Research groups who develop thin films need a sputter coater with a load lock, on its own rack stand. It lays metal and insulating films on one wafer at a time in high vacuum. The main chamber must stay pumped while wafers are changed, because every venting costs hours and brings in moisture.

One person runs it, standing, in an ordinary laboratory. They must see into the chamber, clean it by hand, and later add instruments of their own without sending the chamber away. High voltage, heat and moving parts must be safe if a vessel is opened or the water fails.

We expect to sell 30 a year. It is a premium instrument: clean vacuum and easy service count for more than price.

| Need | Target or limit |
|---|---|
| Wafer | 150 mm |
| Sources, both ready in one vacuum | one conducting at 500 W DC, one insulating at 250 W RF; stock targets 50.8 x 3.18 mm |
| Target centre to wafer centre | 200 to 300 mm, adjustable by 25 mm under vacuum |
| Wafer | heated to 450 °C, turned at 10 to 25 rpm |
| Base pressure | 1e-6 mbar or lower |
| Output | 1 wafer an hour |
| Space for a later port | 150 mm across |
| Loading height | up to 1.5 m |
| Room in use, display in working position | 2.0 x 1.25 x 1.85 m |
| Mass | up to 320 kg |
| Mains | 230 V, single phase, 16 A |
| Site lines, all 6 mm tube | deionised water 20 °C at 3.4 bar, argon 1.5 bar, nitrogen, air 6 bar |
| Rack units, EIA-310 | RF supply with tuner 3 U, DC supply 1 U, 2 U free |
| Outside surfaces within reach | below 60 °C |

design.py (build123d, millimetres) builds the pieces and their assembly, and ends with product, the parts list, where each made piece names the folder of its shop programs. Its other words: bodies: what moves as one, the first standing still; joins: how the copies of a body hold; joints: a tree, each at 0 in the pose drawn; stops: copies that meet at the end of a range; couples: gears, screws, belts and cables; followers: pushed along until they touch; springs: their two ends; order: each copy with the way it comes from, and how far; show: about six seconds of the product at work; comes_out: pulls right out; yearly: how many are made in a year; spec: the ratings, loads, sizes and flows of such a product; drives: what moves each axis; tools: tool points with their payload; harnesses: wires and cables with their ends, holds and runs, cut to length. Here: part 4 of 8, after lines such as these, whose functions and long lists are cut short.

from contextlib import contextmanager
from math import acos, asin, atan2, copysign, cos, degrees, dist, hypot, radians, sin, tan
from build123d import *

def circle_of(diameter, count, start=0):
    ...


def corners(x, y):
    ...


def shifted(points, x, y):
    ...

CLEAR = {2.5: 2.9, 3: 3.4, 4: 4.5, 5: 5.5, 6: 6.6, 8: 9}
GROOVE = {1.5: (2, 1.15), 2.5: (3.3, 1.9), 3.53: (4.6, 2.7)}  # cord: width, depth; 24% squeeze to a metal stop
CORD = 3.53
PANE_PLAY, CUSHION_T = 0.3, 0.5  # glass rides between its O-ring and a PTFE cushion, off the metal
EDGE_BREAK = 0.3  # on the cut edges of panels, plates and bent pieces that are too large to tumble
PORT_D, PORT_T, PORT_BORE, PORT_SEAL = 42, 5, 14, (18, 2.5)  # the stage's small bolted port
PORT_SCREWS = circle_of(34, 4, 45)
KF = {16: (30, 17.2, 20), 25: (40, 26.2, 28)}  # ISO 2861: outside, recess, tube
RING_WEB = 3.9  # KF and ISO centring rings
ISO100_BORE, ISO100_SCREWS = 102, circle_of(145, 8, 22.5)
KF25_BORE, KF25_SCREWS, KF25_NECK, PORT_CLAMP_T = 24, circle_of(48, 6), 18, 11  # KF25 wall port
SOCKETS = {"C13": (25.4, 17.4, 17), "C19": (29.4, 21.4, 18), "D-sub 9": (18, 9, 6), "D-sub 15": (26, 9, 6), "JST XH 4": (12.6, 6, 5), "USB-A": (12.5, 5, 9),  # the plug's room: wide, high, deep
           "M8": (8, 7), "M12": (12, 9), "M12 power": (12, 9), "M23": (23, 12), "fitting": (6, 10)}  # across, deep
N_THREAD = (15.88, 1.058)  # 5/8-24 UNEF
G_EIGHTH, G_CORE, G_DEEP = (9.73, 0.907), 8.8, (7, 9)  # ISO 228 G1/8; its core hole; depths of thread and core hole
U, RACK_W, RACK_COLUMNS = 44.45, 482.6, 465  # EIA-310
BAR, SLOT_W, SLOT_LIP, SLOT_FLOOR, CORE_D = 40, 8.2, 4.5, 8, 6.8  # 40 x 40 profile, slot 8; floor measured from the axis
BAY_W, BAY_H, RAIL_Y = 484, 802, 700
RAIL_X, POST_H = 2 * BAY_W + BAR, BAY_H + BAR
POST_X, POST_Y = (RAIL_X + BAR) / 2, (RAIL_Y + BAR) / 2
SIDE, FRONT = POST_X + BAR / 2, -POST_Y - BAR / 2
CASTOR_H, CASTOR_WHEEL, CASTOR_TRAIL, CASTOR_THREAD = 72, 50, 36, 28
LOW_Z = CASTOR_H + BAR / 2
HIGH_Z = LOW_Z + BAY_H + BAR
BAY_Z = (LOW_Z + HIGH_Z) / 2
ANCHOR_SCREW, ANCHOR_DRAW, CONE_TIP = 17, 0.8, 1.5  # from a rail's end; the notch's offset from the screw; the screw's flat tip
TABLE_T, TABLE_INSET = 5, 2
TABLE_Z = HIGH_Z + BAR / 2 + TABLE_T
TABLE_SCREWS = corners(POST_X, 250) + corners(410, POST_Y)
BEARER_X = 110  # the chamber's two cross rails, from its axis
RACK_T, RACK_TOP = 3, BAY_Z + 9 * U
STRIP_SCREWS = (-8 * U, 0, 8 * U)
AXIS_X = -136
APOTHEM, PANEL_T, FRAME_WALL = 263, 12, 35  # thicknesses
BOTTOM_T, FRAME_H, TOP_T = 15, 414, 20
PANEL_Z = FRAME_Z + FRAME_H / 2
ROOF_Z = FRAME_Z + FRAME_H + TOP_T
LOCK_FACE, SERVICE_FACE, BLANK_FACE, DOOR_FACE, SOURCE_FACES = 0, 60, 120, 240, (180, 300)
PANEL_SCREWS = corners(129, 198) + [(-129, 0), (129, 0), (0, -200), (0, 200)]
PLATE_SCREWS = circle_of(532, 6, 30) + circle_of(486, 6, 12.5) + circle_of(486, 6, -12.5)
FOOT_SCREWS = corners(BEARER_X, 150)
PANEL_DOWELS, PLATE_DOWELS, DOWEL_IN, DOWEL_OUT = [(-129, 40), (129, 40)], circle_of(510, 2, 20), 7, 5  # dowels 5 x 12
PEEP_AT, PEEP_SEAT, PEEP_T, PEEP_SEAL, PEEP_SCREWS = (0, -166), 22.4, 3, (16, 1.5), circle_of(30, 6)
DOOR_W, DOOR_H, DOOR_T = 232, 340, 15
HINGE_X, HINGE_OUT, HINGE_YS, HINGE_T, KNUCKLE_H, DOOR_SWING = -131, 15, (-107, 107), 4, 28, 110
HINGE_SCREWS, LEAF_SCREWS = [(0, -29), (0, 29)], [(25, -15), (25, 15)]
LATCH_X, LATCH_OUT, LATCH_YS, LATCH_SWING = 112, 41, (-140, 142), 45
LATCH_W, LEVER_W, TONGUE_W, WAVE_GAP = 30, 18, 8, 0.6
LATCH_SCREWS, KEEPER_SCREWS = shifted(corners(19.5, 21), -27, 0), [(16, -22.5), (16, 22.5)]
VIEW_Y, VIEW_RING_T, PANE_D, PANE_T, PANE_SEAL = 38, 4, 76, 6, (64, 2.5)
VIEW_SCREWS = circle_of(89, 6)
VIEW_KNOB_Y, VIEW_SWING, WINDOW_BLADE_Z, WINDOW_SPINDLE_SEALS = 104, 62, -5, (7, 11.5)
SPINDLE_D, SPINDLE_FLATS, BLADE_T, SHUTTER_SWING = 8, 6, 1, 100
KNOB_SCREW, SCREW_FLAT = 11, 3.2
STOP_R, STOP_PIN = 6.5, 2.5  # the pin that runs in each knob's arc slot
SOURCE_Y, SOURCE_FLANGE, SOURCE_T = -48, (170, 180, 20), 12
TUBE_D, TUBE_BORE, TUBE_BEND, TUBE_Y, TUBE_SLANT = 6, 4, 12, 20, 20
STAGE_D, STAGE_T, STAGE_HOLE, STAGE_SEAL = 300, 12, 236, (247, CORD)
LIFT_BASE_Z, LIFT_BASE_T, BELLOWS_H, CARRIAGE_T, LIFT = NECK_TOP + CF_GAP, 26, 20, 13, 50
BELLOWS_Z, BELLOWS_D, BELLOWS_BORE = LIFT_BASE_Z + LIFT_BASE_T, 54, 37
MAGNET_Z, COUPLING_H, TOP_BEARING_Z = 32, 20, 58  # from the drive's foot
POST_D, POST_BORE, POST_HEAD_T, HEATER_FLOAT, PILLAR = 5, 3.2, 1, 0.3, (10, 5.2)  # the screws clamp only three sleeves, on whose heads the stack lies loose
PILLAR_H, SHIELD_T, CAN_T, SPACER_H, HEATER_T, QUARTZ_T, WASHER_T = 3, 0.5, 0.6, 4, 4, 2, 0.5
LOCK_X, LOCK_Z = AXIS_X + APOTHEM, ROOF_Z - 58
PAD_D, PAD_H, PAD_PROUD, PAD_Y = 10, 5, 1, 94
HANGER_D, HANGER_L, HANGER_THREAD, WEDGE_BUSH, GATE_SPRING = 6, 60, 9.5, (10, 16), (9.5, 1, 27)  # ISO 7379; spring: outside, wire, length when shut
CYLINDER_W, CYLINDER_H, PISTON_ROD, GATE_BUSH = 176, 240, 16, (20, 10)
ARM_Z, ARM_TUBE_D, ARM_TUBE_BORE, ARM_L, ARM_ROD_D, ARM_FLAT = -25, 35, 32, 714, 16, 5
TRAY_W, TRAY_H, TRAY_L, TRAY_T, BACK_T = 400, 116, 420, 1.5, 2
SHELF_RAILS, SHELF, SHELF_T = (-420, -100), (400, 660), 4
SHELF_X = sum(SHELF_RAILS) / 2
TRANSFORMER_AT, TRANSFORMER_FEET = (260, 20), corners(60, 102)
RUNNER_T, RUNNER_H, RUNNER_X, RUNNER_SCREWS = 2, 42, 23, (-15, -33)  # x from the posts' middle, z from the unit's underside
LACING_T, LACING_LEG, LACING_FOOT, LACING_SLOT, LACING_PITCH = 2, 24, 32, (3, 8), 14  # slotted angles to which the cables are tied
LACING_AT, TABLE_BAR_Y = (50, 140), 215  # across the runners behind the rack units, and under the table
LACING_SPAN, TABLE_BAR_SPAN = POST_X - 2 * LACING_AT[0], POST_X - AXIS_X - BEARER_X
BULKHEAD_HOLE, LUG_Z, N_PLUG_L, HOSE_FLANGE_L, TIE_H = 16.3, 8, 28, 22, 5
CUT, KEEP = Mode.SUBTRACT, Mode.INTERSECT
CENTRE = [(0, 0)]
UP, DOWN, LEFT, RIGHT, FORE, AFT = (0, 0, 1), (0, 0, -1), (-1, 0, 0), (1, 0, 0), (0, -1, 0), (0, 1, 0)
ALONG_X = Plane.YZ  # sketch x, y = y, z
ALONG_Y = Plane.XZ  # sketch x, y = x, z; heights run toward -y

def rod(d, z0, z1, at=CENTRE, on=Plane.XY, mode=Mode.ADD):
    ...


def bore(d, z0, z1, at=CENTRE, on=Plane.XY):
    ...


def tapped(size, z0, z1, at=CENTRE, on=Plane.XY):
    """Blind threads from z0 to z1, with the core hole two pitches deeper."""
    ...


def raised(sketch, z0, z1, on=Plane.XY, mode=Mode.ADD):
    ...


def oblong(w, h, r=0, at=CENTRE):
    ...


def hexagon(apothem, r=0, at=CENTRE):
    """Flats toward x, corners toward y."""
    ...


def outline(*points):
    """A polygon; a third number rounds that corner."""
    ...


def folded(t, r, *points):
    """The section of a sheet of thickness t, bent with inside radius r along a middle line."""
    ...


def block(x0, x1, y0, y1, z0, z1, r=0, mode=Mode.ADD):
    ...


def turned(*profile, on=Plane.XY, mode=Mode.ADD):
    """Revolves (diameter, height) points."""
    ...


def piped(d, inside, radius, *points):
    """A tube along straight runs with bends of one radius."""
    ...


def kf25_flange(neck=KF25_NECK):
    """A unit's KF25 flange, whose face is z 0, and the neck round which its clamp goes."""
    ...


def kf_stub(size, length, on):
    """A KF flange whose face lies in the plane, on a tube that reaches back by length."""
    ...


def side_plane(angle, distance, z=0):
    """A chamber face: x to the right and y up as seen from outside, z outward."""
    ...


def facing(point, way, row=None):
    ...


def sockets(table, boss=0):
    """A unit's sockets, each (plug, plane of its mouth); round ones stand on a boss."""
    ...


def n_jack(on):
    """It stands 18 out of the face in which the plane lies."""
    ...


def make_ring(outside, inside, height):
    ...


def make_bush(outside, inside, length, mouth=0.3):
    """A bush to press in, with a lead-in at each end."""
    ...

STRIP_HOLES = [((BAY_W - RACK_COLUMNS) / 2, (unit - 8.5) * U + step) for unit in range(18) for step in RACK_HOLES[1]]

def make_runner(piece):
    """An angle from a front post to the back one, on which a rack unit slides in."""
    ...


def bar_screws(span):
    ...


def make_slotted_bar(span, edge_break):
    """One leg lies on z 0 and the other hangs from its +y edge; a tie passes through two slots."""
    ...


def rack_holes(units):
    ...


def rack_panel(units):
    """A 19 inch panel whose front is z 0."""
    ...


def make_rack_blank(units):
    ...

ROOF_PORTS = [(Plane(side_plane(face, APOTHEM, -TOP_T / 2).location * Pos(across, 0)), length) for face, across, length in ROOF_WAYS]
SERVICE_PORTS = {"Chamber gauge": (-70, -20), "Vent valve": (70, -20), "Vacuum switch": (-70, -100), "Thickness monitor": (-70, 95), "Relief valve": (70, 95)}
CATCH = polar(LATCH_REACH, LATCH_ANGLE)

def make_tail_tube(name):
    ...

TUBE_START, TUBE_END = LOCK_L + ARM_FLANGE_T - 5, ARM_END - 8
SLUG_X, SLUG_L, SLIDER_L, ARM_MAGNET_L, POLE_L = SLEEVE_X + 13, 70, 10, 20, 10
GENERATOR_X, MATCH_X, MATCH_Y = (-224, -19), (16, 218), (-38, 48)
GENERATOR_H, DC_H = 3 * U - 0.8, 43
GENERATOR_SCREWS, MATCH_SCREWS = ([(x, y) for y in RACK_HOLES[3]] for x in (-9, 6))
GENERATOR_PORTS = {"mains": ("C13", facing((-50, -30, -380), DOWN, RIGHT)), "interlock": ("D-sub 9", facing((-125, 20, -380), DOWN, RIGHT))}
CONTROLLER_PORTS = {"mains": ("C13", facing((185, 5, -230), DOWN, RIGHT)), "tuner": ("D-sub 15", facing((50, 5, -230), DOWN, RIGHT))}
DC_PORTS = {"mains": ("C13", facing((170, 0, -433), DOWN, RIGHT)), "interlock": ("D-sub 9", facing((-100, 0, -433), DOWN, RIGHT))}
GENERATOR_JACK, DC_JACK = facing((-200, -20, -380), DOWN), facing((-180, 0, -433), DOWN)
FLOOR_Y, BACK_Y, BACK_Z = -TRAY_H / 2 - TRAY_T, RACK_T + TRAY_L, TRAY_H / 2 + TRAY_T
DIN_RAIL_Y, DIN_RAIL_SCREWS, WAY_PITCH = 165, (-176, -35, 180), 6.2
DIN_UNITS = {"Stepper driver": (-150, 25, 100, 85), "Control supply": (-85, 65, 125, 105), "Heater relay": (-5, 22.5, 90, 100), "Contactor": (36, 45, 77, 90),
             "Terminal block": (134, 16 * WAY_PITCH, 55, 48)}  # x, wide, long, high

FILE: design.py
def make_din_rail():
    """EN 60715, 35 x 7.5, along x."""
    with BuildPart() as rail:
        raised(folded(1, 0.5, (-17.5, 7), (-13, 7), (-13, 0.5), (13, 0.5), (13, 7), (17.5, 7)), -185, 185, ALONG_X)
        bore(CLEAR[3], 0, 1, [(x, 0) for x in DIN_RAIL_SCREWS])
    return rail.part


def make_din_unit(piece):
    _, w, length, high = DIN_UNITS[piece]
    with BuildPart() as unit:
        raised(oblong(w, length), 4, 0.7 * high)
        raised(oblong(w, 45), 0.7 * high, high)
        raised(oblong(w, 35.1), 6.45, 7.5, mode=CUT)
        raised(oblong(w, 34), 4, 6.45, mode=CUT)
    return unit.part


def make_stop_body():
    with BuildPart() as body:
        turned((16.1, 13), (34, 13, 2), (34, 0), (22, 0), (22, -14), (20, -14), (20, -45), (0, -45), (0, -4), (16.1, -4))
    return body.part


def make_stop_button():
    with BuildPart() as button:
        turned((0, 0), (16, 0), (16, 17), (36, 17), (40, 22), (40, 38, 4), (0, 40))
    return button.part


def make_rf_generator():
    left, right = GENERATOR_X
    half = GENERATOR_H / 2
    with BuildPart() as generator:
        block(left, right, -half, half, -380, 1)
        block(-RACK_W / 2, left, -half, half, -RACK_T, 0)
        block(right, -2, -half, half, -RACK_T - 6, -RACK_T)
        bore(7, -RACK_T, 0, rack_holes(3))
        bore(4, -RACK_T, -RACK_T - 6, GENERATOR_SCREWS)
        bore(13, 1, -4, [(-56, -45)])
        sockets(GENERATOR_PORTS)
        n_jack(GENERATOR_JACK)
    return generator.part


def make_rack_adapter():
    with BuildPart() as adapter:
        rack_panel(3)
        block(-RACK_W, GENERATOR_X[1] + 0.3, -2 * U, 2 * U, -RACK_T, 0, mode=CUT)
        block(MATCH_X[0] - 0.3, MATCH_X[1] + 0.3, MATCH_Y[0] - 0.3, MATCH_Y[1] + 0.3, -RACK_T, 0, mode=CUT)
        bore(CLEAR[4], -RACK_T, 0, GENERATOR_SCREWS + MATCH_SCREWS)
    return adapter.part


def make_match_controller():
    with BuildPart() as controller:
        block(*MATCH_X, *MATCH_Y, -230, 1)
        block(0, MATCH_X[0], *MATCH_Y, -RACK_T - 6, -RACK_T)
        bore(4, -RACK_T, -RACK_T - 6, MATCH_SCREWS)
        bore(11, 1, -4, [(172, -26)])
        sockets(CONTROLLER_PORTS)
    return controller.part


def make_dc_supply():
    with BuildPart() as supply:
        rack_panel(1)
        block(-211, 211, -DC_H / 2, DC_H / 2, -433, 3)
        raised(oblong(62, 28, 13, [(-124, 0)]), 3, 4)
        for x0, x1 in ((-179, -158), (-90, -4), (18, 40), (190, 206)):  # air slots
            raised(oblong(x1 - x0, 2.2, 0, [((x0 + x1) / 2, k * 5) for k in range(-3, 4)]), 3, 0, mode=CUT)
        raised(oblong(9, 4, 1, [(78 + k * 14.5, -14) for k in range(6)]), 3, 4.5)
        sockets(DC_PORTS)
        n_jack(DC_JACK)
    return supply.part


def make_dc_handle():
    with BuildPart() as handle:
        piped(5, 0, 14, (0, -16, 0), (0, -16, 28), (0, 16, 28), (0, 16, 0))
    return handle.part


# ================================================================ pumps and services
SHELF_SCREWS = [(x - SHELF_X, y) for x in SHELF_RAILS for y in (-310, 310)]
SCROLL_AT, SCROLL_FEET = (-10, 95), corners(105, 120)
MATCH_BOX_AT, MATCH_BOX_FEET = (0, -215), corners(100, 85)
SCROLL_INLET = facing((0, 130, 288), (0, 0, 1))
SCROLL_EXHAUST, SCROLL_PORTS = facing((122, 60, 110), RIGHT, UP), {"mains": ("C13", facing((60, -105, 222), RIGHT, AFT))}
MAIN_FORELINE, MAIN_TURBO_PORTS = facing((0, 98, -150), AFT, UP), {"drive": ("M12 power 4", facing((48, -88, -150), RIGHT))}
VALVE_STUBS, VALVE_PORTS = [facing((55, y, 53), RIGHT, AFT) for y in (-15, 55)], {"coils": ("M12 4", facing((0, -52, 53), FORE))}
MATCH_JACKS, MATCH_PORTS = [facing((x, 0, 230), UP) for x in (70, -70)], {"tuner": ("D-sub 15", facing((120, 0, 170), RIGHT, AFT))}
PLATE_W, PLATE_H, PLATE_T, PLATE_Z = BAY_W + 2 * BAR - 4, 220, 3, LOW_Z + 150  # the service plate behind the right bay
PLATE_FIXINGS, LINE_Z = corners(POST_X / 2, 90), 12
BULKHEADS = {"water in": (-222, -85), "water out": (-90, -85), "nitrogen": (100, -85), "air": (222, -13), "argon": (40, -85)}
HOSE_TURNS = {"water in": 0, "water out": -90, "nitrogen": 0, "air": 180}  # of the push-in elbows: each hose has a bend to take up its plugging in
MFC_SCREWS, MANIFOLD_SCREWS, SMALL_UNIT_SCREWS = [(-34.5, -9), (34.5, 9)], [(-38, 0), (38, 0)], [(-15, 0), (15, 0)]
PLATE_UNITS = {"Water manifold": ((-160, 55), MANIFOLD_SCREWS), "Flow controller": ((40, 35), MFC_SCREWS), "Flow switch": ((-85, 35), SMALL_UNIT_SCREWS),
               "Conductivity switch": ((-25, 35), SMALL_UNIT_SCREWS), "Air valve": ((170, 35), SMALL_UNIT_SCREWS)}
MANIFOLD, GALLERIES, BRANCHES = (90, 50, 25), (13, -13), corners(18, 13)  # supply, return
GALLERY_L, CROSS_GALLERY, CROSS_GALLERY_L = 31, facing((BRANCHES[1][0], MANIFOLD[1] / 2, LINE_Z), AFT), 42
GAS_BLOCK, GAS_BLOCK_Y, GAS_LEVEL, GAS_BLOCK_SCREWS = (70, 76, 25), -260, 10, [(0, -30), (0, 30)]  # the gas manifold hangs under the left bearer
MOUNT, MOUNT_SCREWS, MOUNT_STEP, MOUNT_BORE, C_SEAL = 28.6, corners(10.9, 10.9), 7.75, 4.6, (7.4, 0.6)  # surface mount 1.125 inch
GAS_VALVES = [(-15, -MOUNT_STEP), (15, MOUNT_STEP)]  # for the left source and the right
GAS_SEATS = GAS_VALVES + [(x, 0) for x, _ in GAS_VALVES]
GAS_PORTS = [(facing((GAS_BLOCK[0] / 2, 0, GAS_LEVEL), RIGHT), GAS_BLOCK[0] / 2 - GAS_VALVES[0][0]),  # mouth, length of its gallery
             *[(facing((x, side * GAS_BLOCK[1] / 2, GAS_LEVEL), (0, side, 0)), GAS_BLOCK[1] / 2 - MOUNT_STEP) for (x, _), side in zip(GAS_VALVES, (-1, 1))]]
GAS_VALVE_PORTS = {"coil": ("M8 3", facing((0, 0, 68), UP))}
TRANSFORMER_PORTS = {"mains": ("C13", facing((40, 50, 150), UP, RIGHT)), "heater": ("M23 4", facing((-40, 50, 164), UP))}
COUPLING_PORTS, ANGLED_TAIL = {"tube": ("fitting", Plane.XY.offset(28))}, facing((0, -20, 15), FORE)


def line_ports(reach):
    return {"in": ("fitting", facing((-reach, 0, LINE_Z), LEFT)), "out": ("fitting", facing((reach, 0, LINE_Z), RIGHT))}


MFC_PORTS = {**line_ports(62), "signal": ("D-sub 9", facing((0, 0, 115), UP, RIGHT))}
SWITCH_PORTS = {**line_ports(37), "signal": ("M8 3", facing((0, 0, 48), UP))}
CELL_PORTS = {**SWITCH_PORTS, "in": SWITCH_PORTS["out"], "out": SWITCH_PORTS["in"]}
AIR_PORTS = {"in": line_ports(67)["in"], "open": ("fitting", facing((-10, 0, 44), UP)), "shut": ("fitting", facing((10, 0, 44), UP)), "coils": ("M8 3", facing((63, 0, 16), RIGHT))}
ELBOW_PORTS, FITTING_PORTS = ({"tube": ("fitting", facing(*mouth))} for mouth in (((0, 19, LINE_Z), AFT), ((0, 0, 15), UP)))
ARGON_TUBE_FROM = ELBOW_PORTS["tube"][1].offset(-SOCKETS["fitting"][1])
ARGON_TUBE_L = dist(PLATE_UNITS["Flow controller"][0], BULKHEADS["argon"]) + MFC_PORTS["in"][1].origin.X + SOCKETS["fitting"][1] - ARGON_TUBE_FROM.origin.Y
Y_PORTS = {k + 1: ("fitting", facing((x, 0, 30), UP)) for k, x in enumerate((-7, 7))}


def make_pump_shelf():
    with BuildPart() as shelf:
        raised(oblong(*SHELF, 6), 0, SHELF_T)
        bore(CLEAR[6], 0, SHELF_T, SHELF_SCREWS)
        bore(CLEAR[6], 0, SHELF_T, shifted(SCROLL_FEET, *SCROLL_AT) + shifted(MATCH_BOX_FEET, *MATCH_BOX_AT))
    return shelf.part


def make_scroll_pump():
    with BuildPart() as pump:
        raised(oblong(236, 40, 6, [(0, -120), (0, 120)]), 0, 8)
        block(-70, 70, -140, 140, 8, 60)
        raised(oblong(190, 220, 60, [(0, 140)]), -10, -215, ALONG_Y)
        rod(160, -10, 205, [(0, 130)], ALONG_Y)
        block(-60, 60, -190, -20, 190, 245, 8)
        kf_stub(25, 40, SCROLL_INLET)
        kf_stub(16, 45, SCROLL_EXHAUST)
        sockets(SCROLL_PORTS)
        bore(CLEAR[6], 0, 8, SCROLL_FEET)
    return pump.part


def make_exhaust_silencer():
    with BuildPart() as silencer:
        turned((0, 20), (40, 20, 2), (40, 70, 2), (0, 70))
        kf_stub(16, 26, facing((0, 0, 0), DOWN))
        bore(36, 23, 67)
        bore(4, 67, 70, circle_of(22, 8))
    return silencer.part


def make_foreline_valves():
    """Two solenoid valves on one block, for the chamber's turbo and the lock's."""
    with BuildPart() as valves:
        raised(oblong(60, 124, 4, [(0, 20)]), 28, 78)
        rod(42, 78, 135, [(0, stub.origin.Y) for stub in VALVE_STUBS])
        kf_stub(25, 30, facing((0, 0, 0), (0, 0, -1)))
        for stub in VALVE_STUBS:
            kf_stub(16, 26, stub)
        sockets(VALVE_PORTS, 11)
    return valves.part


def clamp_ear(size):
    return KF[size][0] / 2 + 11.5


def make_kf_clamp(size):
    """One half: a clearance hole in one ear, a thread in the other."""
    outside, _, tube = KF[size]
    rim, mouth = RING_WEB / 2 + 3, RING_WEB / 2 + 3 + (outside - tube - 3) / 2 * tan(radians(15))
    with BuildPart() as clamp:
        turned((tube + 3, -8), (outside + 14, -8), (outside + 14, 8), (tube + 3, 8), (tube + 3, mouth), (outside, rim), (outside + 4, rim),
               (outside + 4, -rim), (outside, -rim), (tube + 3, -mouth))
        for side, hole in ((1, CLEAR[4]), (-1, 4)):
            block(side * (outside / 2 + 5), side * (clamp_ear(size) + 5), 0, 6, -5, 5)
            bore(hole, 0, -6, [(side * clamp_ear(size), 0)], ALONG_Y)
        block(-outside, outside, 0.5, outside, -8, 8, mode=KEEP)
    return clamp.part


def make_main_turbo():
    """It hangs from its ISO-F 100 inlet at z 0; the screen keeps flakes out of the rotor."""
    with BuildSketch() as screen:
        Circle(50)
        with Locations(*[spot for spot in HexLocations(3, 19, 17).local_locations if spot.position.length < 45]):
            RegularPolygon(2.6, 6, major_radius=False, mode=CUT)
    with BuildPart() as pump:
        raised(screen.sketch, -8, -7.5)
        turned((0, -22), (98, -22), (98, -4.5), (ISO100_BORE, -4.5), (ISO100_BORE, 0), (165, 0), (165, -12), (118, -12), (118, -110), (128, -118), (128, -195, 5), (0, -195))
        block(-38, 38, -112, -58, -192, -82, 4)
        kf_stub(16, 36, MAIN_FORELINE)
        sockets(MAIN_TURBO_PORTS, 11)
        bore(CLEAR[8], 0, -12, ISO100_SCREWS)
    return pump.part


def make_main_turbo_fan():
    with BuildPart() as fan:
        block(-89, -64, -40, 40, -195, -115, 2)
        bore(74, -89, -83, [(0, -155)], ALONG_X)
    return fan.part


def make_matching_network():
    with BuildPart() as box:
        raised(oblong(230, 190, 4), 0, 8)
        raised(oblong(240, 150, 4), 8, 230)
        for jack in MATCH_JACKS:
            n_jack(jack)
        sockets(MATCH_PORTS)
        bore(CLEAR[6], 0, 8, MATCH_BOX_FEET)
    return box.part


def make_service_plate():
    with BuildPart() as plate:
        raised(oblong(PLATE_W, PLATE_H, 4), -PLATE_T, 0)
        bore(CLEAR[6], -PLATE_T, 0, PLATE_FIXINGS)
        bore(BULKHEAD_HOLE, -PLATE_T, 0, list(BULKHEADS.values()))
        bore(CLEAR[4], -PLATE_T, 0, [(x - v, y + u) for (x, y), holes in PLATE_UNITS.values() for u, v in holes])
    return plate.part


def make_bulkhead_union():
    """The site's tube comes in from -z; the elbow turns up the plate."""
    with BuildPart() as union:
        rod(16, -18, 0)
        raised(hexagon(9.5), 0, 4)
        rod(12, 4, LINE_Z + 6)
        sockets(ELBOW_PORTS, 19)
        bore(TUBE_D, -18, -8)
        bore(TUBE_BORE, -8, LINE_Z + 2.5)
        bore(TUBE_BORE - 0.2, 0, -19, [(0, LINE_Z)], ALONG_Y)
    return union.part


def compression_nut(mouth):
    """It closes the ferrules on a 6 mm tube."""
    raised(hexagon(6.5), 0, -10, mouth)
    bore(TUBE_D, 0, -10, on=mouth)


def make_gas_bulkhead():
    with BuildPart() as union:
        add(make_bulkhead_union())
        for mouth in (ELBOW_PORTS["tube"][1], facing((0, 0, -28), DOWN)):
            compression_nut(mouth)
    return union.part


def make_tube_fitting():
    with BuildPart() as fitting:
        rod(G_EIGHTH[0], -5.5, 0)
        raised(hexagon(6.5), 0, 8)
        sockets(FITTING_PORTS, 8)
        bore(TUBE_BORE, -5.5, 8)
    return fitting.part


def make_gallery_plug():
    with BuildPart() as plug:
        turned((0, -5.5), (G_EIGHTH[0], -5.5), (G_EIGHTH[0], 0), (14, 0), (14, 3), (0, 3))
        raised(hexagon(2.5), -2, 3, mode=CUT)
    return plug.part


def make_y_fitting():
    """Its stem plugs into a push-in port at z 0."""
    with BuildPart() as fitting:
        rod(TUBE_D, -10, 5)
        raised(oblong(26, 12, 5.5), 5, 22)
        sockets(Y_PORTS, 9)
        bore(TUBE_BORE, -10, 10)
        raised(oblong(18, TUBE_BORE + 0.2, 2), 9, 20.5, mode=CUT)
    return fitting.part


def make_coupling_socket():
    """z 0 meets the collar of the coupling's stem; a spring catch drops into the stem's groove."""
    with BuildPart() as socket:
        turned((TUBE_D, 0), (12, 0), (13, 0.5), (13, 11), (11, 12), (11, 20), (TUBE_BORE, 20), (TUBE_BORE, 15), (TUBE_D, 15), (TUBE_D, 6), (5.4, 6), (TUBE_D, 4))
        sockets(COUPLING_PORTS, 9)
    return socket.part


def make_angled_n_plug(cable):
    """z 0 meets the end of the jack."""
    with BuildPart() as plug:
        turned((N_THREAD[0], -9), (20, -9), (20, 7, 1), (0, 7), (0, 0), (N_THREAD[0], 0))
        raised(oblong(14, 14, 1.5), 7, 22)
        rod(cable + 3, 0, ANGLED_TAIL.origin.Y, on=ANGLED_TAIL)
    return plug.part


def make_n_plug(cable):
    """z 0 meets the end of the jack."""
    with BuildPart() as plug:
        turned((N_THREAD[0], -9), (20, -9), (20, 9, 1), (cable + 8, 9), (cable + 8, 18), (cable + 3, 18), (cable + 3, N_PLUG_L), (0, N_PLUG_L), (0, 0), (N_THREAD[0], 0))
    return plug.part


def make_hose_flange():
    """The KF16 end of a corrugated hose; z 0 is its face."""
    with BuildPart() as flange:
        kf_stub(16, HOSE_FLANGE_L, facing((0, 0, 0), DOWN))
    return flange.part


def tie_bridge(w):
    """A mount on the face z 0; the tie passes along x or along y."""
    raised(oblong(w, w, 2), 0, 1.5)
    block(-5, 5, -5, 5, 1.5, TIE_H)
    for x, y in ((3, 5), (5, 3)):
        block(-x, x, -y, y, 1.5, TIE_H - 1.5, mode=CUT)


def make_tie_base():
    with BuildPart() as base:
        tie_bridge(25)
    return base.part


def make_tie_block():
    """Its two barbed legs snap behind the lips of a slot that runs along x."""
    with BuildPart() as clip:
        tie_bridge(20)
        for side in (-1, 1):
            raised(outline(*[(side * y, z) for y, z in ((2.9, 0), (4.05, 0), (4.05, -SLOT_LIP), (4.5, -SLOT_LIP), (3.6, -8), (2.9, -8))]), -8, 8, ALONG_X)
    return clip.part


def pipe_port(gallery, length, at=CENTRE, on=Plane.XY):
    """A G1/8 port in the face in which the plane lies, and the gallery behind it."""
    for d, deep in zip((G_EIGHTH[0], G_CORE, gallery), (*G_DEEP, length)):
        bore(d, 0, -deep, at, on)


def make_water_manifold():
    """It puts the sources in series: supply to the right one, cross gallery to the left one, and from that to the return."""
    long, wide, high = MANIFOLD
    with BuildPart() as manifold:
        raised(oblong(long, wide, 2), 0, high)
        pipe_port(6, GALLERY_L, [(y, LINE_Z) for y in GALLERIES], facing((-long / 2, 0, 0), LEFT, FORE))
        pipe_port(6, CROSS_GALLERY_L, on=CROSS_GALLERY)
        pipe_port(5, high - LINE_Z, BRANCHES, Plane.XY.offset(high))
        tapped(4, 0, 8.5, MANIFOLD_SCREWS)
    return manifold.part


def make_gas_manifold():
    """One gallery feeds the side ports of two valves; each centre port leads to a source."""
    long, wide, high = GAS_BLOCK
    with BuildPart() as manifold:
        raised(oblong(long, wide, 2), 0, high)
        for mouth, length in GAS_PORTS:
            pipe_port(TUBE_BORE, length, on=mouth)
        bore(MOUNT_BORE, high, GAS_LEVEL - 2.5, GAS_SEATS)
        bore(C_SEAL[0], high, high - C_SEAL[1], GAS_SEATS)
        tapped(4, high, high - 7.5, [hole for at in GAS_VALVES for hole in shifted(MOUNT_SCREWS, *at)])
        bore(CLEAR[6], 0, high, GAS_BLOCK_SCREWS)
    return manifold.part


def make_gas_valve():
    ports = [(0, 0), (0, -MOUNT_STEP)]
    with BuildPart() as valve:
        raised(oblong(MOUNT, MOUNT, 2), 0, 6)
        turned((0, 6), (21, 6), (21, 24), (23, 24), (23, 60, 2), (0, 60))
        sockets(GAS_VALVE_PORTS, 9)
        bore(CLEAR[4], 0, 6, MOUNT_SCREWS)
        bore(C_SEAL[0], 0, C_SEAL[1], ports)
        bore(MOUNT_BORE, 0, 5, ports)
        block(-2, 2, 0, -MOUNT_STEP, 3, 5, mode=CUT)  # the room under the diaphragm
    return valve.part


def make_heater_transformer():
    with BuildPart() as transformer:
        raised(oblong(150, 226, 4), 0, 2)
        raised(oblong(150, 180, 6), 2, 150)
        sockets(TRANSFORMER_PORTS, 15)
        bore(CLEAR[6], 0, 2, TRANSFORMER_FEET)
    return transformer.part


def make_flow_controller():
    with BuildPart() as controller:
        raised(oblong(80, 28), 0, 25)
        raised(oblong(76, 26, 2), 25, 115)
        sockets(MFC_PORTS, 23)
        for name in ("in", "out"):
            compression_nut(MFC_PORTS[name][1])
        bore(TUBE_BORE, -62, 62, [(0, LINE_Z)], ALONG_X)
        bore(4, 0, 8, MFC_SCREWS)
    return controller.part


def make_line_unit(length, high, ports):
    """A small valve or switch with 6 mm push-in ports."""
    with BuildPart() as unit:
        raised(oblong(length, 22, 2), 0, high)
        sockets(ports, 13)
        for plug, mouth in ports.values():
            if plug == "fitting":
                bore(TUBE_BORE, 0, mouth.to_local_coords(Vector(14, 0, LINE_Z)).Z, on=mouth)
        bore(4, 0, 8, SMALL_UNIT_SCREWS)
    return unit.part


GAUGES = {"Chamber gauge": (60, 115), "Vacuum switch": (36, 70), "Thickness monitor": (22, 60)}


def gauge_ports(piece):
    d, length = GAUGES[piece]
    return {"signal": ("M8 3", facing((d / 2 + 8, 0, length - 12), RIGHT))}


def make_gauge(piece):
    d, length = GAUGES[piece]
    with BuildPart() as gauge:
        kf25_flange(40)
        turned((0, 40), (d, 40), (d, length, 3), (0, length))
        sockets(gauge_ports(piece), 11)
        bore(KF25_BORE, 0, 28)
    return gauge.part


def make_thickness_monitor():
    """A quartz crystal on a stem that passes through its port; the crystal, 14 across, looks down."""
    d, length = GAUGES["Thickness monitor"]
    with BuildPart() as monitor:
        kf25_flange(6)
        rod(d, 6, length)
        sockets(gauge_ports("Thickness monitor"), 11)
        rod(6, -134, 2.5)
        raised(oblong(20, 8, 2), -158, -134)
        bore(14.2, 4, 3, [(0, -146)], ALONG_Y)
    return monitor.part


# ================================================================ plain rings, tubes and blanks
def make_rack_blank_1u():
    return make_rack_blank(1)


def make_rack_blank_3u():
    return make_rack_blank(3)


def make_rack_blank_8u():
    return make_rack_blank(8)


def make_wide_runner():
    return make_runner("Wide runner")


def make_narrow_runner():
    return make_runner("Narrow runner")


def make_lacing_bar(edge_break=EDGE_BREAK):
    return make_slotted_bar(LACING_SPAN, edge_break)


def make_table_bar(edge_break=EDGE_BREAK):
    return make_slotted_bar(TABLE_BAR_SPAN, edge_break)


def make_water_inlet_tube():
    return make_tail_tube("Water inlet tube")


def make_water_outlet_tube():
    return make_tail_tube("Water outlet tube")


def make_gas_tube():
    return make_tail_tube("Gas tube")


def make_argon_tube():
    return make_ring(TUBE_D, TUBE_BORE, ARGON_TUBE_L)


def make_heater_pillar():
    return make_ring(*PILLAR, PILLAR_H)


def make_bellows():
    return make_ring(BELLOWS_D, BELLOWS_BORE, BELLOWS_H)


def make_long_spacer():
    return make_ring(14.5, 12.1, MAGNET_Z - 5)


def make_short_spacer():
    return make_ring(14.5, 12.1, TOP_BEARING_Z - MAGNET_Z - COUPLING_H)


def make_shaft_washer():
    return make_ring(14.5, 5.3, 1)


def make_gate_pad():
    return make_bush(PAD_D + 0.05, 2, PAD_H)  # the hole vents its seat


def make_wedge_bush():
    return make_bush(WEDGE_BUSH[0] + 0.05, HANGER_D + 0.1, WEDGE_BUSH[1])


def make_gate_spring():
    outside, wire, length = GATE_SPRING
    return make_ring(outside, outside - 2 * wire, length)


def make_gate_bush():
    return make_bush(GATE_BUSH[0] + 0.05, PISTON_ROD + 0.1, GATE_BUSH[1])


def make_rod_slider():
    with BuildPart() as slider:
        add(make_bush(ARM_TUBE_BORE - 0.25, 11.9, SLIDER_L))
        bore(6.5, 0, SLIDER_L, circle_of(ARM_TUBE_BORE, 3, 90))  # the tube's far end is pumped through these
    return slider.part


def make_rod_pole():
    return make_ring(31, 12.1, POLE_L)


def make_transfer_tube():
    return make_ring(ARM_TUBE_D, ARM_TUBE_BORE, TUBE_END - TUBE_START)


def make_sleeve_pole():
    return make_ring(49.9, 36, POLE_L)


# ================================================================ places, bodies, joins and order of assembly
PLACES, BODIES, JOINS, ORDER = {}, {"frame": []}, [], []
open_groups = [ORDER]
FLIP = Rot(X=180)


def spot(place, *point):
    return [round(v, 4) for v in (place * Pos(*point or (0, 0, 0))).position]


def way(place, direction=UP):
    return [round(v, 6) for v in (place * Pos(direction)).position - place.position]


def spread(place, points, z=0, turn=Rot()):
    return [place * Pos(x, y, z) * turn for x, y in points]


def copy_of(piece, place, body="frame"):
    PLACES.setdefault(piece, []).append(place)
    name = f"{piece}-{len(PLACES[piece])}"
    BODIES.setdefault(body, []).append(name)
    return name


def place_of(copy):
    piece, _, number = copy.rpartition("-")
    return PLACES[piece][int(number) - 1]


def step(names, comes_from, travel, **how):
    open_groups[-1].append({"put": names, "from": list(comes_from), "travel": travel, **how} if open_groups[-1] else {"put": names})


def fit(piece, places, comes_from=UP, travel=40, body="frame", join=None, **how):
    """Adds copies and their steps. comes_from is in the piece's own axes; join is (copy, kind)."""
    by_way = {}
    for place in places if isinstance(places, list) else [places]:
        by_way.setdefault(tuple(way(place, comes_from)), []).append(copy_of(piece, place, body))
    for direction, names in by_way.items():
        step(names, direction, travel, **how)
    names = [name for names in by_way.values() for name in names]
    JOINS.extend([name, *join] for name in names if join)
    return names if isinstance(places, list) else names[0]


def fit_unit(parts, comes_from, travel=60):
    """The parts of one bought unit, each (piece, place) or (piece, place, body), in one step."""
    names = [copy_of(*part) for part in parts]
    step(names, comes_from, travel)
    return names


def screws(piece, places, body="frame"):
    return fit(piece, places, UP, float(piece.rpartition("x")[2]) + 2, body)


def seal(piece, places, cord, body="frame"):
    """O-rings into the grooves of the face that places lie in."""
    sunk = Pos(0, 0, cord / 2 - GROOVE[cord][1])
    return fit(piece, [place * sunk for place in (places if isinstance(places, list) else [places])], UP, 8, body)


def kept_seal(piece, place, host, body="frame"):
    """An O-ring that is pushed into its dovetail."""
    fit(piece, place * Pos(0, 0, CORD / 2 - GROOVE[CORD][1]), UP, 8, body, (host, "snap"))


def bearing(size, place, inner_body, outer_body, comes_from, travel):
    return fit_unit([(f"Bearing {size} inner", place, inner_body), (f"Bearing {size} outer", place, outer_body)], comes_from, travel)


@contextmanager
def group(name, comes_from, travel, **how):
    open_groups.append([])
    yield
    steps = open_groups.pop()
    open_groups[-1].append({"group": name, "steps": steps})
    step([f"@{name}"], comes_from, travel, **how)


def laid(point, along, front):
    """A place with its z along a direction and its -y toward front."""
    return Plane(point, x_dir=Vector(along).cross(Vector(front)), z_dir=along).location


def panel_place(angle):
    return Pos(AXIS_X, 0, 0) * side_plane(angle, APOTHEM, PANEL_Z).location


def rack_place(side, first_unit, units):
    return laid((side * POST_X / 2, FRONT, RACK_TOP - (first_unit + units / 2) * U), FORE, DOWN)


# ---------------------------------------------------------------- stand
def anchor(place, length, end):
    face = place * Pos(0, 0, end * length / 2) * Rot(Y=90 - 90 * end)
    fit("Anchor", face)
    fit("Set screw M6x10", face * Pos(0, -ANCHOR_DRAW, -ANCHOR_SCREW) * Rot(X=90), UP, 22)


def rail(piece, place, length, comes_from, travel):
    """A rail with an anchor at each end, whose set screw draws the head against the lips of the next slot."""
    with group(f"{piece.lower()} {len(PLACES.get(piece, [])) + 1}", comes_from, travel):
        fit(piece, place)
        for end in (-1, 1):
            anchor(place, length, end)


def slot_nuts(places):
    """Hammer nuts: in through the slot's mouth, then a quarter turn."""
    for place in places:
        fit("Slot nut", place, UP, 15, turn={"at": spot(place), "axis": way(place), "angle": 90})

def assemble_stand():
    first = laid((0, -POST_Y, LOW_Z), RIGHT, FORE)
    fit("Long rail", first)
    for end in (-1, 1):
        anchor(first, RAIL_X, end)
    for x in SHELF_RAILS[::-1]:
        rail("Cross rail", laid((x, 0, LOW_Z), AFT, LEFT), RAIL_Y, LEFT, 480)
    for x, _ in shifted(TRANSFORMER_FEET[:2], *TRANSFORMER_AT):
        rail("Cross rail", laid((x, 0, LOW_Z), AFT, RIGHT), RAIL_Y, RIGHT, 340)
    rail("Long rail", laid((0, POST_Y, LOW_Z), RIGHT, AFT), RAIL_X, RIGHT, 860)
    for y, front in ((-POST_Y, FORE), (POST_Y, AFT)):
        rail("Centre post", laid((0, y, BAY_Z), UP, front), BAY_H, RIGHT, 560)
    for y, front in ((-POST_Y, FORE), (POST_Y, AFT)):
        rail("Long rail", laid((0, y, HIGH_Z), RIGHT, front), RAIL_X, RIGHT, 560)
    for side in (1, -1):
        rail("Bearer", laid((AXIS_X + side * BEARER_X, 0, HIGH_Z), AFT, DOWN), RAIL_Y, LEFT, 540)
    posts = [laid((x, y, LOW_Z + BAY_H / 2), UP, (0, y, 0)) for x, y in corners(POST_X, POST_Y)]
    fit("Corner post", posts, UP, 60)
    for x in (-POST_X, POST_X):
        rail("Cross rail", laid((x, 0, LOW_Z), AFT, (-x, 0, 0)), RAIL_Y, UP, 880)
    for post in posts:
        anchor(post, POST_H, 1)
    for x in (-POST_X, POST_X):
        side_rail = fit("Top side rail", laid((x, 0, HIGH_Z), AFT, DOWN), UP, 800)
        fit("End cap", [laid((x, end * FRONT, HIGH_Z), (0, -end, 0), DOWN) for end in (1, -1)], UP, 15, join=(side_rail, "press"))
    for (x, y), heading in zip(corners(POST_X, POST_Y), (150, 220, 20, 340)):
        castor = Pos(x, y, 0) * Rot(Z=heading)
        fit_unit([("Castor body", castor), ("Castor wheel", castor * Pos(CASTOR_TRAIL, 0, CASTOR_WHEEL / 2) * Rot(X=90)), ("Castor pad", castor),
                  ("Castor ratchet", castor)], DOWN, 30)

    for bay in (-1, 1):
        for side in (-1, 1):
            strip = Pos(bay * POST_X / 2 + side * BAY_W / 2, FRONT + RACK_T, BAY_Z) * Rot(Y=90 + 90 * side)
            fixings = [strip * laid((0, BAR / 2 - RACK_T, z), RIGHT, FORE) for z in STRIP_SCREWS]
            slot_nuts(fixings)
            fit("Rack strip", strip, RIGHT)
            screws("Button screw M6x14", [place * Pos(0, 0, 4) for place in fixings])
    for piece, sides, unit, under in (("Wide runner", (0, 1), (6, 1), -DC_H / 2), ("Narrow runner", (0,), (3, 3), -GENERATOR_H / 2), ("Wide runner", (0, 1), (0, 3), FLOOR_Y - TRAY_T)):
        for side in sides:
            runner = Pos(side * POST_X, 0, rack_place(1, *unit).position.Z + under) * Rot(Z=180 * side)
            fixings = [runner * laid((0, end * RAIL_Y / 2, z), (0, -end, 0), LEFT) for end in (-1, 1) for z in RUNNER_SCREWS]
            slot_nuts(fixings)
            fit(piece, runner, RIGHT)
            screws("Button screw M6x12", [place * Pos(0, 0, RUNNER_T) for place in fixings])
    for runner in PLACES["Wide runner"][::2]:
        bar = runner * Pos(POST_X / 2, LACING_AT[1])
        fit("Lacing bar", bar)
        screws("Button screw M6x12", spread(bar, bar_screws(LACING_SPAN), LACING_T))
        fit("Nut M6", spread(bar, bar_screws(LACING_SPAN), -RUNNER_T, FLIP), UP, 45)
    bar = Pos(POST_X - TABLE_BAR_SPAN / 2, TABLE_BAR_Y, HIGH_Z - BAR / 2 - LACING_T) * Rot(Z=180)
    slot_nuts(spread(bar, bar_screws(TABLE_BAR_SPAN), LACING_T, FLIP * Rot(Z=90)))
    fit("Table bar", bar, DOWN)
    screws("Button screw M6x12", spread(bar, bar_screws(TABLE_BAR_SPAN), 0, FLIP))

    shelf = Pos(SHELF_X, 0, LOW_Z + BAR / 2)
    slot_nuts(spread(shelf, SHELF_SCREWS, 0, Rot(Z=90)))
    fit("Pump shelf", shelf)
    screws("Button screw M6x14", spread(shelf, SHELF_SCREWS, SHELF_T))
    table = Pos(0, 0, TABLE_Z - TABLE_T)
    slot_nuts(spread(table, TABLE_SCREWS[:4], 0, Rot(Z=90)) + spread(table, TABLE_SCREWS[4:]))
    fit("Table top", table)
    screws("Sunk screw M6x16", spread(table, TABLE_SCREWS, TABLE_T))


# ---------------------------------------------------------------- chamber and door
ROOF = Pos(AXIS_X, 0, ROOF_Z)
DOOR = panel_place(DOOR_FACE)
LOCK = Pos(LOCK_X, 0, LOCK_Z)


def wing_nuts(place, points, z, bodies=None):
    for k, (x, y) in enumerate(points):
        fit("Wing nut M5", place * Pos(x, y, z) * Rot(Z=40 + 50 * k), UP, 15, bodies[k] if bodies else "frame")


def port(piece, place, screw, turn=180):
    """A KF25 unit on a wall port: under a C clamp, or under both halves of a bulkhead clamp where a cable or tube pulls at it."""
    seat = place * Rot(Z=turn)
    fit("Centring ring KF25", place, UP, 10)
    unit = fit(piece, place * Pos(0, 0, RING_WEB), UP, 170 if piece == "Thickness monitor" else 20)
    if piece == "Relief valve":
        fit("Port clamp", seat, path=[way(seat, (0, 0, 9)), way(seat, (0, -46, 0))])
        holes = KF25_SCREWS[::3]
    else:
        fit("Bulkhead clamp", [seat, seat * Rot(Z=180)], RIGHT, 35, join=(unit, "clamp"))
        holes = KF25_SCREWS
    for x, y in holes:
        fit(screw, seat * Pos(x, y, PORT_CLAMP_T), path=[way(seat, (0, 0, 21)), way(seat, (copysign(26, x), 0, 0))])


def stage_port(piece, at, welded=True):
    place = ROOF * Pos(*at, STAGE_T)
    seal("O-ring 18x2.5", place, 2.5)
    if welded:
        with group(piece.lower(), UP, 40):
            name = fit(piece, place, join=(fit("Port flange", place), "weld"))
    else:
        name = fit(piece, place)
    fit("Cap screw M4x10", spread(place, PORT_SCREWS, PORT_T), UP, 60)
    return name


def sensor(piece, size, place, tip, wall, body="frame"):
    """A threaded barrel that looks toward -z, between two nuts on the faces of a wall."""
    fit(piece, place * Pos(0, 0, tip), UP, wall[1] - tip + 5, body)
    fit(f"Sensor nut M{size}", [place * Pos(0, 0, wall[0]) * FLIP, place * Pos(0, 0, wall[1])], UP, 30, body)


def dowels(places, host):
    fit("Dowel 5x12", [place * Pos(0, 0, -DOWEL_IN) for place in places], UP, 10, join=(host, "press"))


def viewport(place, body):
    pane = place * Pos(0, 0, -CUSHION_T - PANE_T)
    seal("O-ring 64x2.5", pane, 2.5, body)
    fit("Window pane", pane, body=body)
    fit("Pane cushion", pane * Pos(0, 0, PANE_T), body=body)
    fit("Window ring", place, body=body)
    screws("Cap screw M5x10", spread(place, VIEW_SCREWS, VIEW_RING_T), body)


def shutter(kind, place, seals, top, gland, fixed, body, seat=0):
    """Bush and spindle come from the vacuum side; stop pin, knob and set screw from outside."""
    fit("Spindle bush", place * Pos(0, 0, seat), DOWN, 20, fixed, (gland, "press"))
    with group(f"{body} spindle", way(place, DOWN), top + 25):
        shaft = fit(f"{kind} spindle", place, body=body)
        fit("E-clip 6", place * Pos(0, 0, seat - 0.8), LEFT, 12, body, (shaft, "snap"))
        for z in seals:
            fit("O-ring 5.5x1.5", place * Pos(0, 0, z), UP, 40, body)
    fit("Dowel 2.5x6", place * Pos(STOP_R, 0, top - 3), UP, 8, fixed, (gland, "press"))
    fit(f"{kind} knob", place * Pos(0, 0, top), UP, 25, body)
    fit("Set screw M4x6", place * Pos(0, -SCREW_FLAT - 6, top + KNOB_SCREW) * Rot(X=90), UP, 12, body)


def blade(piece, place, seat, body):
    fit(piece, place, DOWN, 4, body)
    fit("Washer M4", seat * FLIP, UP, 5, body)
    screws("Vented button screw M4x6", seat * FLIP * Pos(0, 0, 0.8), body)


def fit_panel(piece, angle):
    place = panel_place(angle)
    seal("Panel O-ring", place * Pos(0, 0, -PANEL_T), CORD)
    dowels(spread(place, PANEL_DOWELS, -PANEL_T), "Chamber frame-1")
    fit(piece, place)
    screws("Cap screw M6x16", spread(place, PANEL_SCREWS, -6))


def assemble_chamber():
    floor = Pos(AXIS_X, 0, TABLE_Z)
    with group("chamber", UP, 60):
        fit("Chamber frame", Pos(AXIS_X, 0, PANEL_Z))
        seal("Plate O-ring", floor * Pos(0, 0, BOTTOM_T) * FLIP, CORD)
        dowels(spread(floor, PLATE_DOWELS, BOTTOM_T, FLIP), "Chamber frame-1")
        fit("Bottom plate", floor, DOWN)
        screws("Cap screw M6x20", spread(floor, PLATE_SCREWS, 6.5, FLIP))
    fit("Washer M8", spread(floor, FOOT_SCREWS, -TABLE_T - BAR, FLIP))
    fit("Cap screw M8x55", spread(floor, FOOT_SCREWS, -TABLE_T - BAR - 1.6, FLIP), UP, 80)
    for piece, angle in (("Lock panel", LOCK_FACE), ("Service panel", SERVICE_FACE), ("Blank panel", BLANK_FACE), ("Door panel", DOOR_FACE),
                         *(("Source panel", angle) for angle in SOURCE_FACES)):
        fit_panel(piece, angle)
    for piece, at in SERVICE_PORTS.items():
        port(piece, panel_place(SERVICE_FACE) * Pos(*at), "Button screw M5x18")


def close_chamber():
    seal("Plate O-ring", ROOF * Pos(0, 0, -TOP_T), CORD)
    dowels(spread(ROOF, PLATE_DOWELS, -TOP_T), "Chamber frame-1")
    fit("Top plate", ROOF)
    screws("Cap screw M6x25", spread(ROOF, PLATE_SCREWS, -6))
    fit("Gallery plug", ROOF * ROOF_PORTS[2][0].location, UP, 8)
    peep = ROOF * Pos(*PEEP_AT)
    seal("O-ring 16x1.5", peep * Pos(0, 0, -PEEP_T), 1.5)
    fit("Peep pane", peep * Pos(0, 0, -PEEP_T))
    fit("Peep ring", peep)
    screws("Cap screw M3x8", spread(peep, PEEP_SCREWS, 2))


def assemble_door():
    kept_seal("Door O-ring", DOOR, "Door panel-1")
    bases = []
    for y in HINGE_YS:
        bases.append(fit("Hinge base", DOOR * Pos(HINGE_X, y)))
        screws("Cap screw M5x10", spread(DOOR * Pos(HINGE_X, y), HINGE_SCREWS, HINGE_T))
    with group("door", way(DOOR), 60):
        door = fit("Door", DOOR, body="door")
        viewport(DOOR * Pos(0, VIEW_Y, DOOR_T), "door")
        knob = DOOR * Pos(0, VIEW_KNOB_Y)
        shutter("Window", knob, WINDOW_SPINDLE_SEALS, DOOR_T, door, "door", "window shutter")
        blade("Window blade", knob * Pos(0, 0, WINDOW_BLADE_Z), knob * Pos(0, 0, WINDOW_BLADE_Z - BLADE_T), "window shutter")
        for y in HINGE_YS:
            leaf = fit("Hinge leaf", DOOR * Pos(HINGE_X, y, HINGE_OUT), body="door")
            fit("Hinge bush", DOOR * Pos(HINGE_X, y - KNUCKLE_H / 2, HINGE_OUT) * Rot(X=-90), UP, 35, "door", (leaf, "press"))
            screws("Cap screw M5x12", spread(DOOR * Pos(HINGE_X, y), LEAF_SCREWS, DOOR_T + HINGE_T), "door")
        latch_bases = fit("Latch base", spread(DOOR, [(LATCH_X, y) for y in LATCH_YS], DOOR_T), body="door")
        for y in LATCH_YS:
            screws("Button screw M4x10", spread(DOOR * Pos(LATCH_X, y), LATCH_SCREWS, DOOR_T + 3), "door")
    for y, base in zip(HINGE_YS, bases):
        fit("Dowel 6x45", DOOR * Pos(HINGE_X, y - 22.5, HINGE_OUT) * Rot(X=-90), UP, 50, join=(base, "press"))
    for y, body, base in zip(LATCH_YS, ("lower latch", "upper latch"), latch_bases):
        pivot = DOOR * Pos(LATCH_X, y, LATCH_OUT)
        fit("Latch keeper", DOOR * Pos(LATCH_X, y))
        screws("Cap screw M5x20", spread(DOOR * Pos(LATCH_X, y), KEEPER_SCREWS, 14))
        with group(body, way(DOOR), 40, turn={"at": spot(pivot), "axis": way(pivot, AFT), "angle": LATCH_SWING}):
            lever = fit("Latch lever", pivot, body=body)
            fit("Dowel 5x18", pivot * Pos(CATCH[0], -9, CATCH[1]) * Rot(X=-90), UP, 20, body, (lever, "press"))
        fit("Wave washer M5", pivot * Pos(0, -LEVER_W / 2 - 0.05) * Rot(X=-90), FORE, 15, "door")
        fit("Dowel 5x30", pivot * Pos(0, -15) * Rot(X=-90), UP, 32, "door", (base, "press"))


# ---------------------------------------------------------------- sources
def source_place(angle):
    return panel_place(angle) * Pos(0, SOURCE_Y)
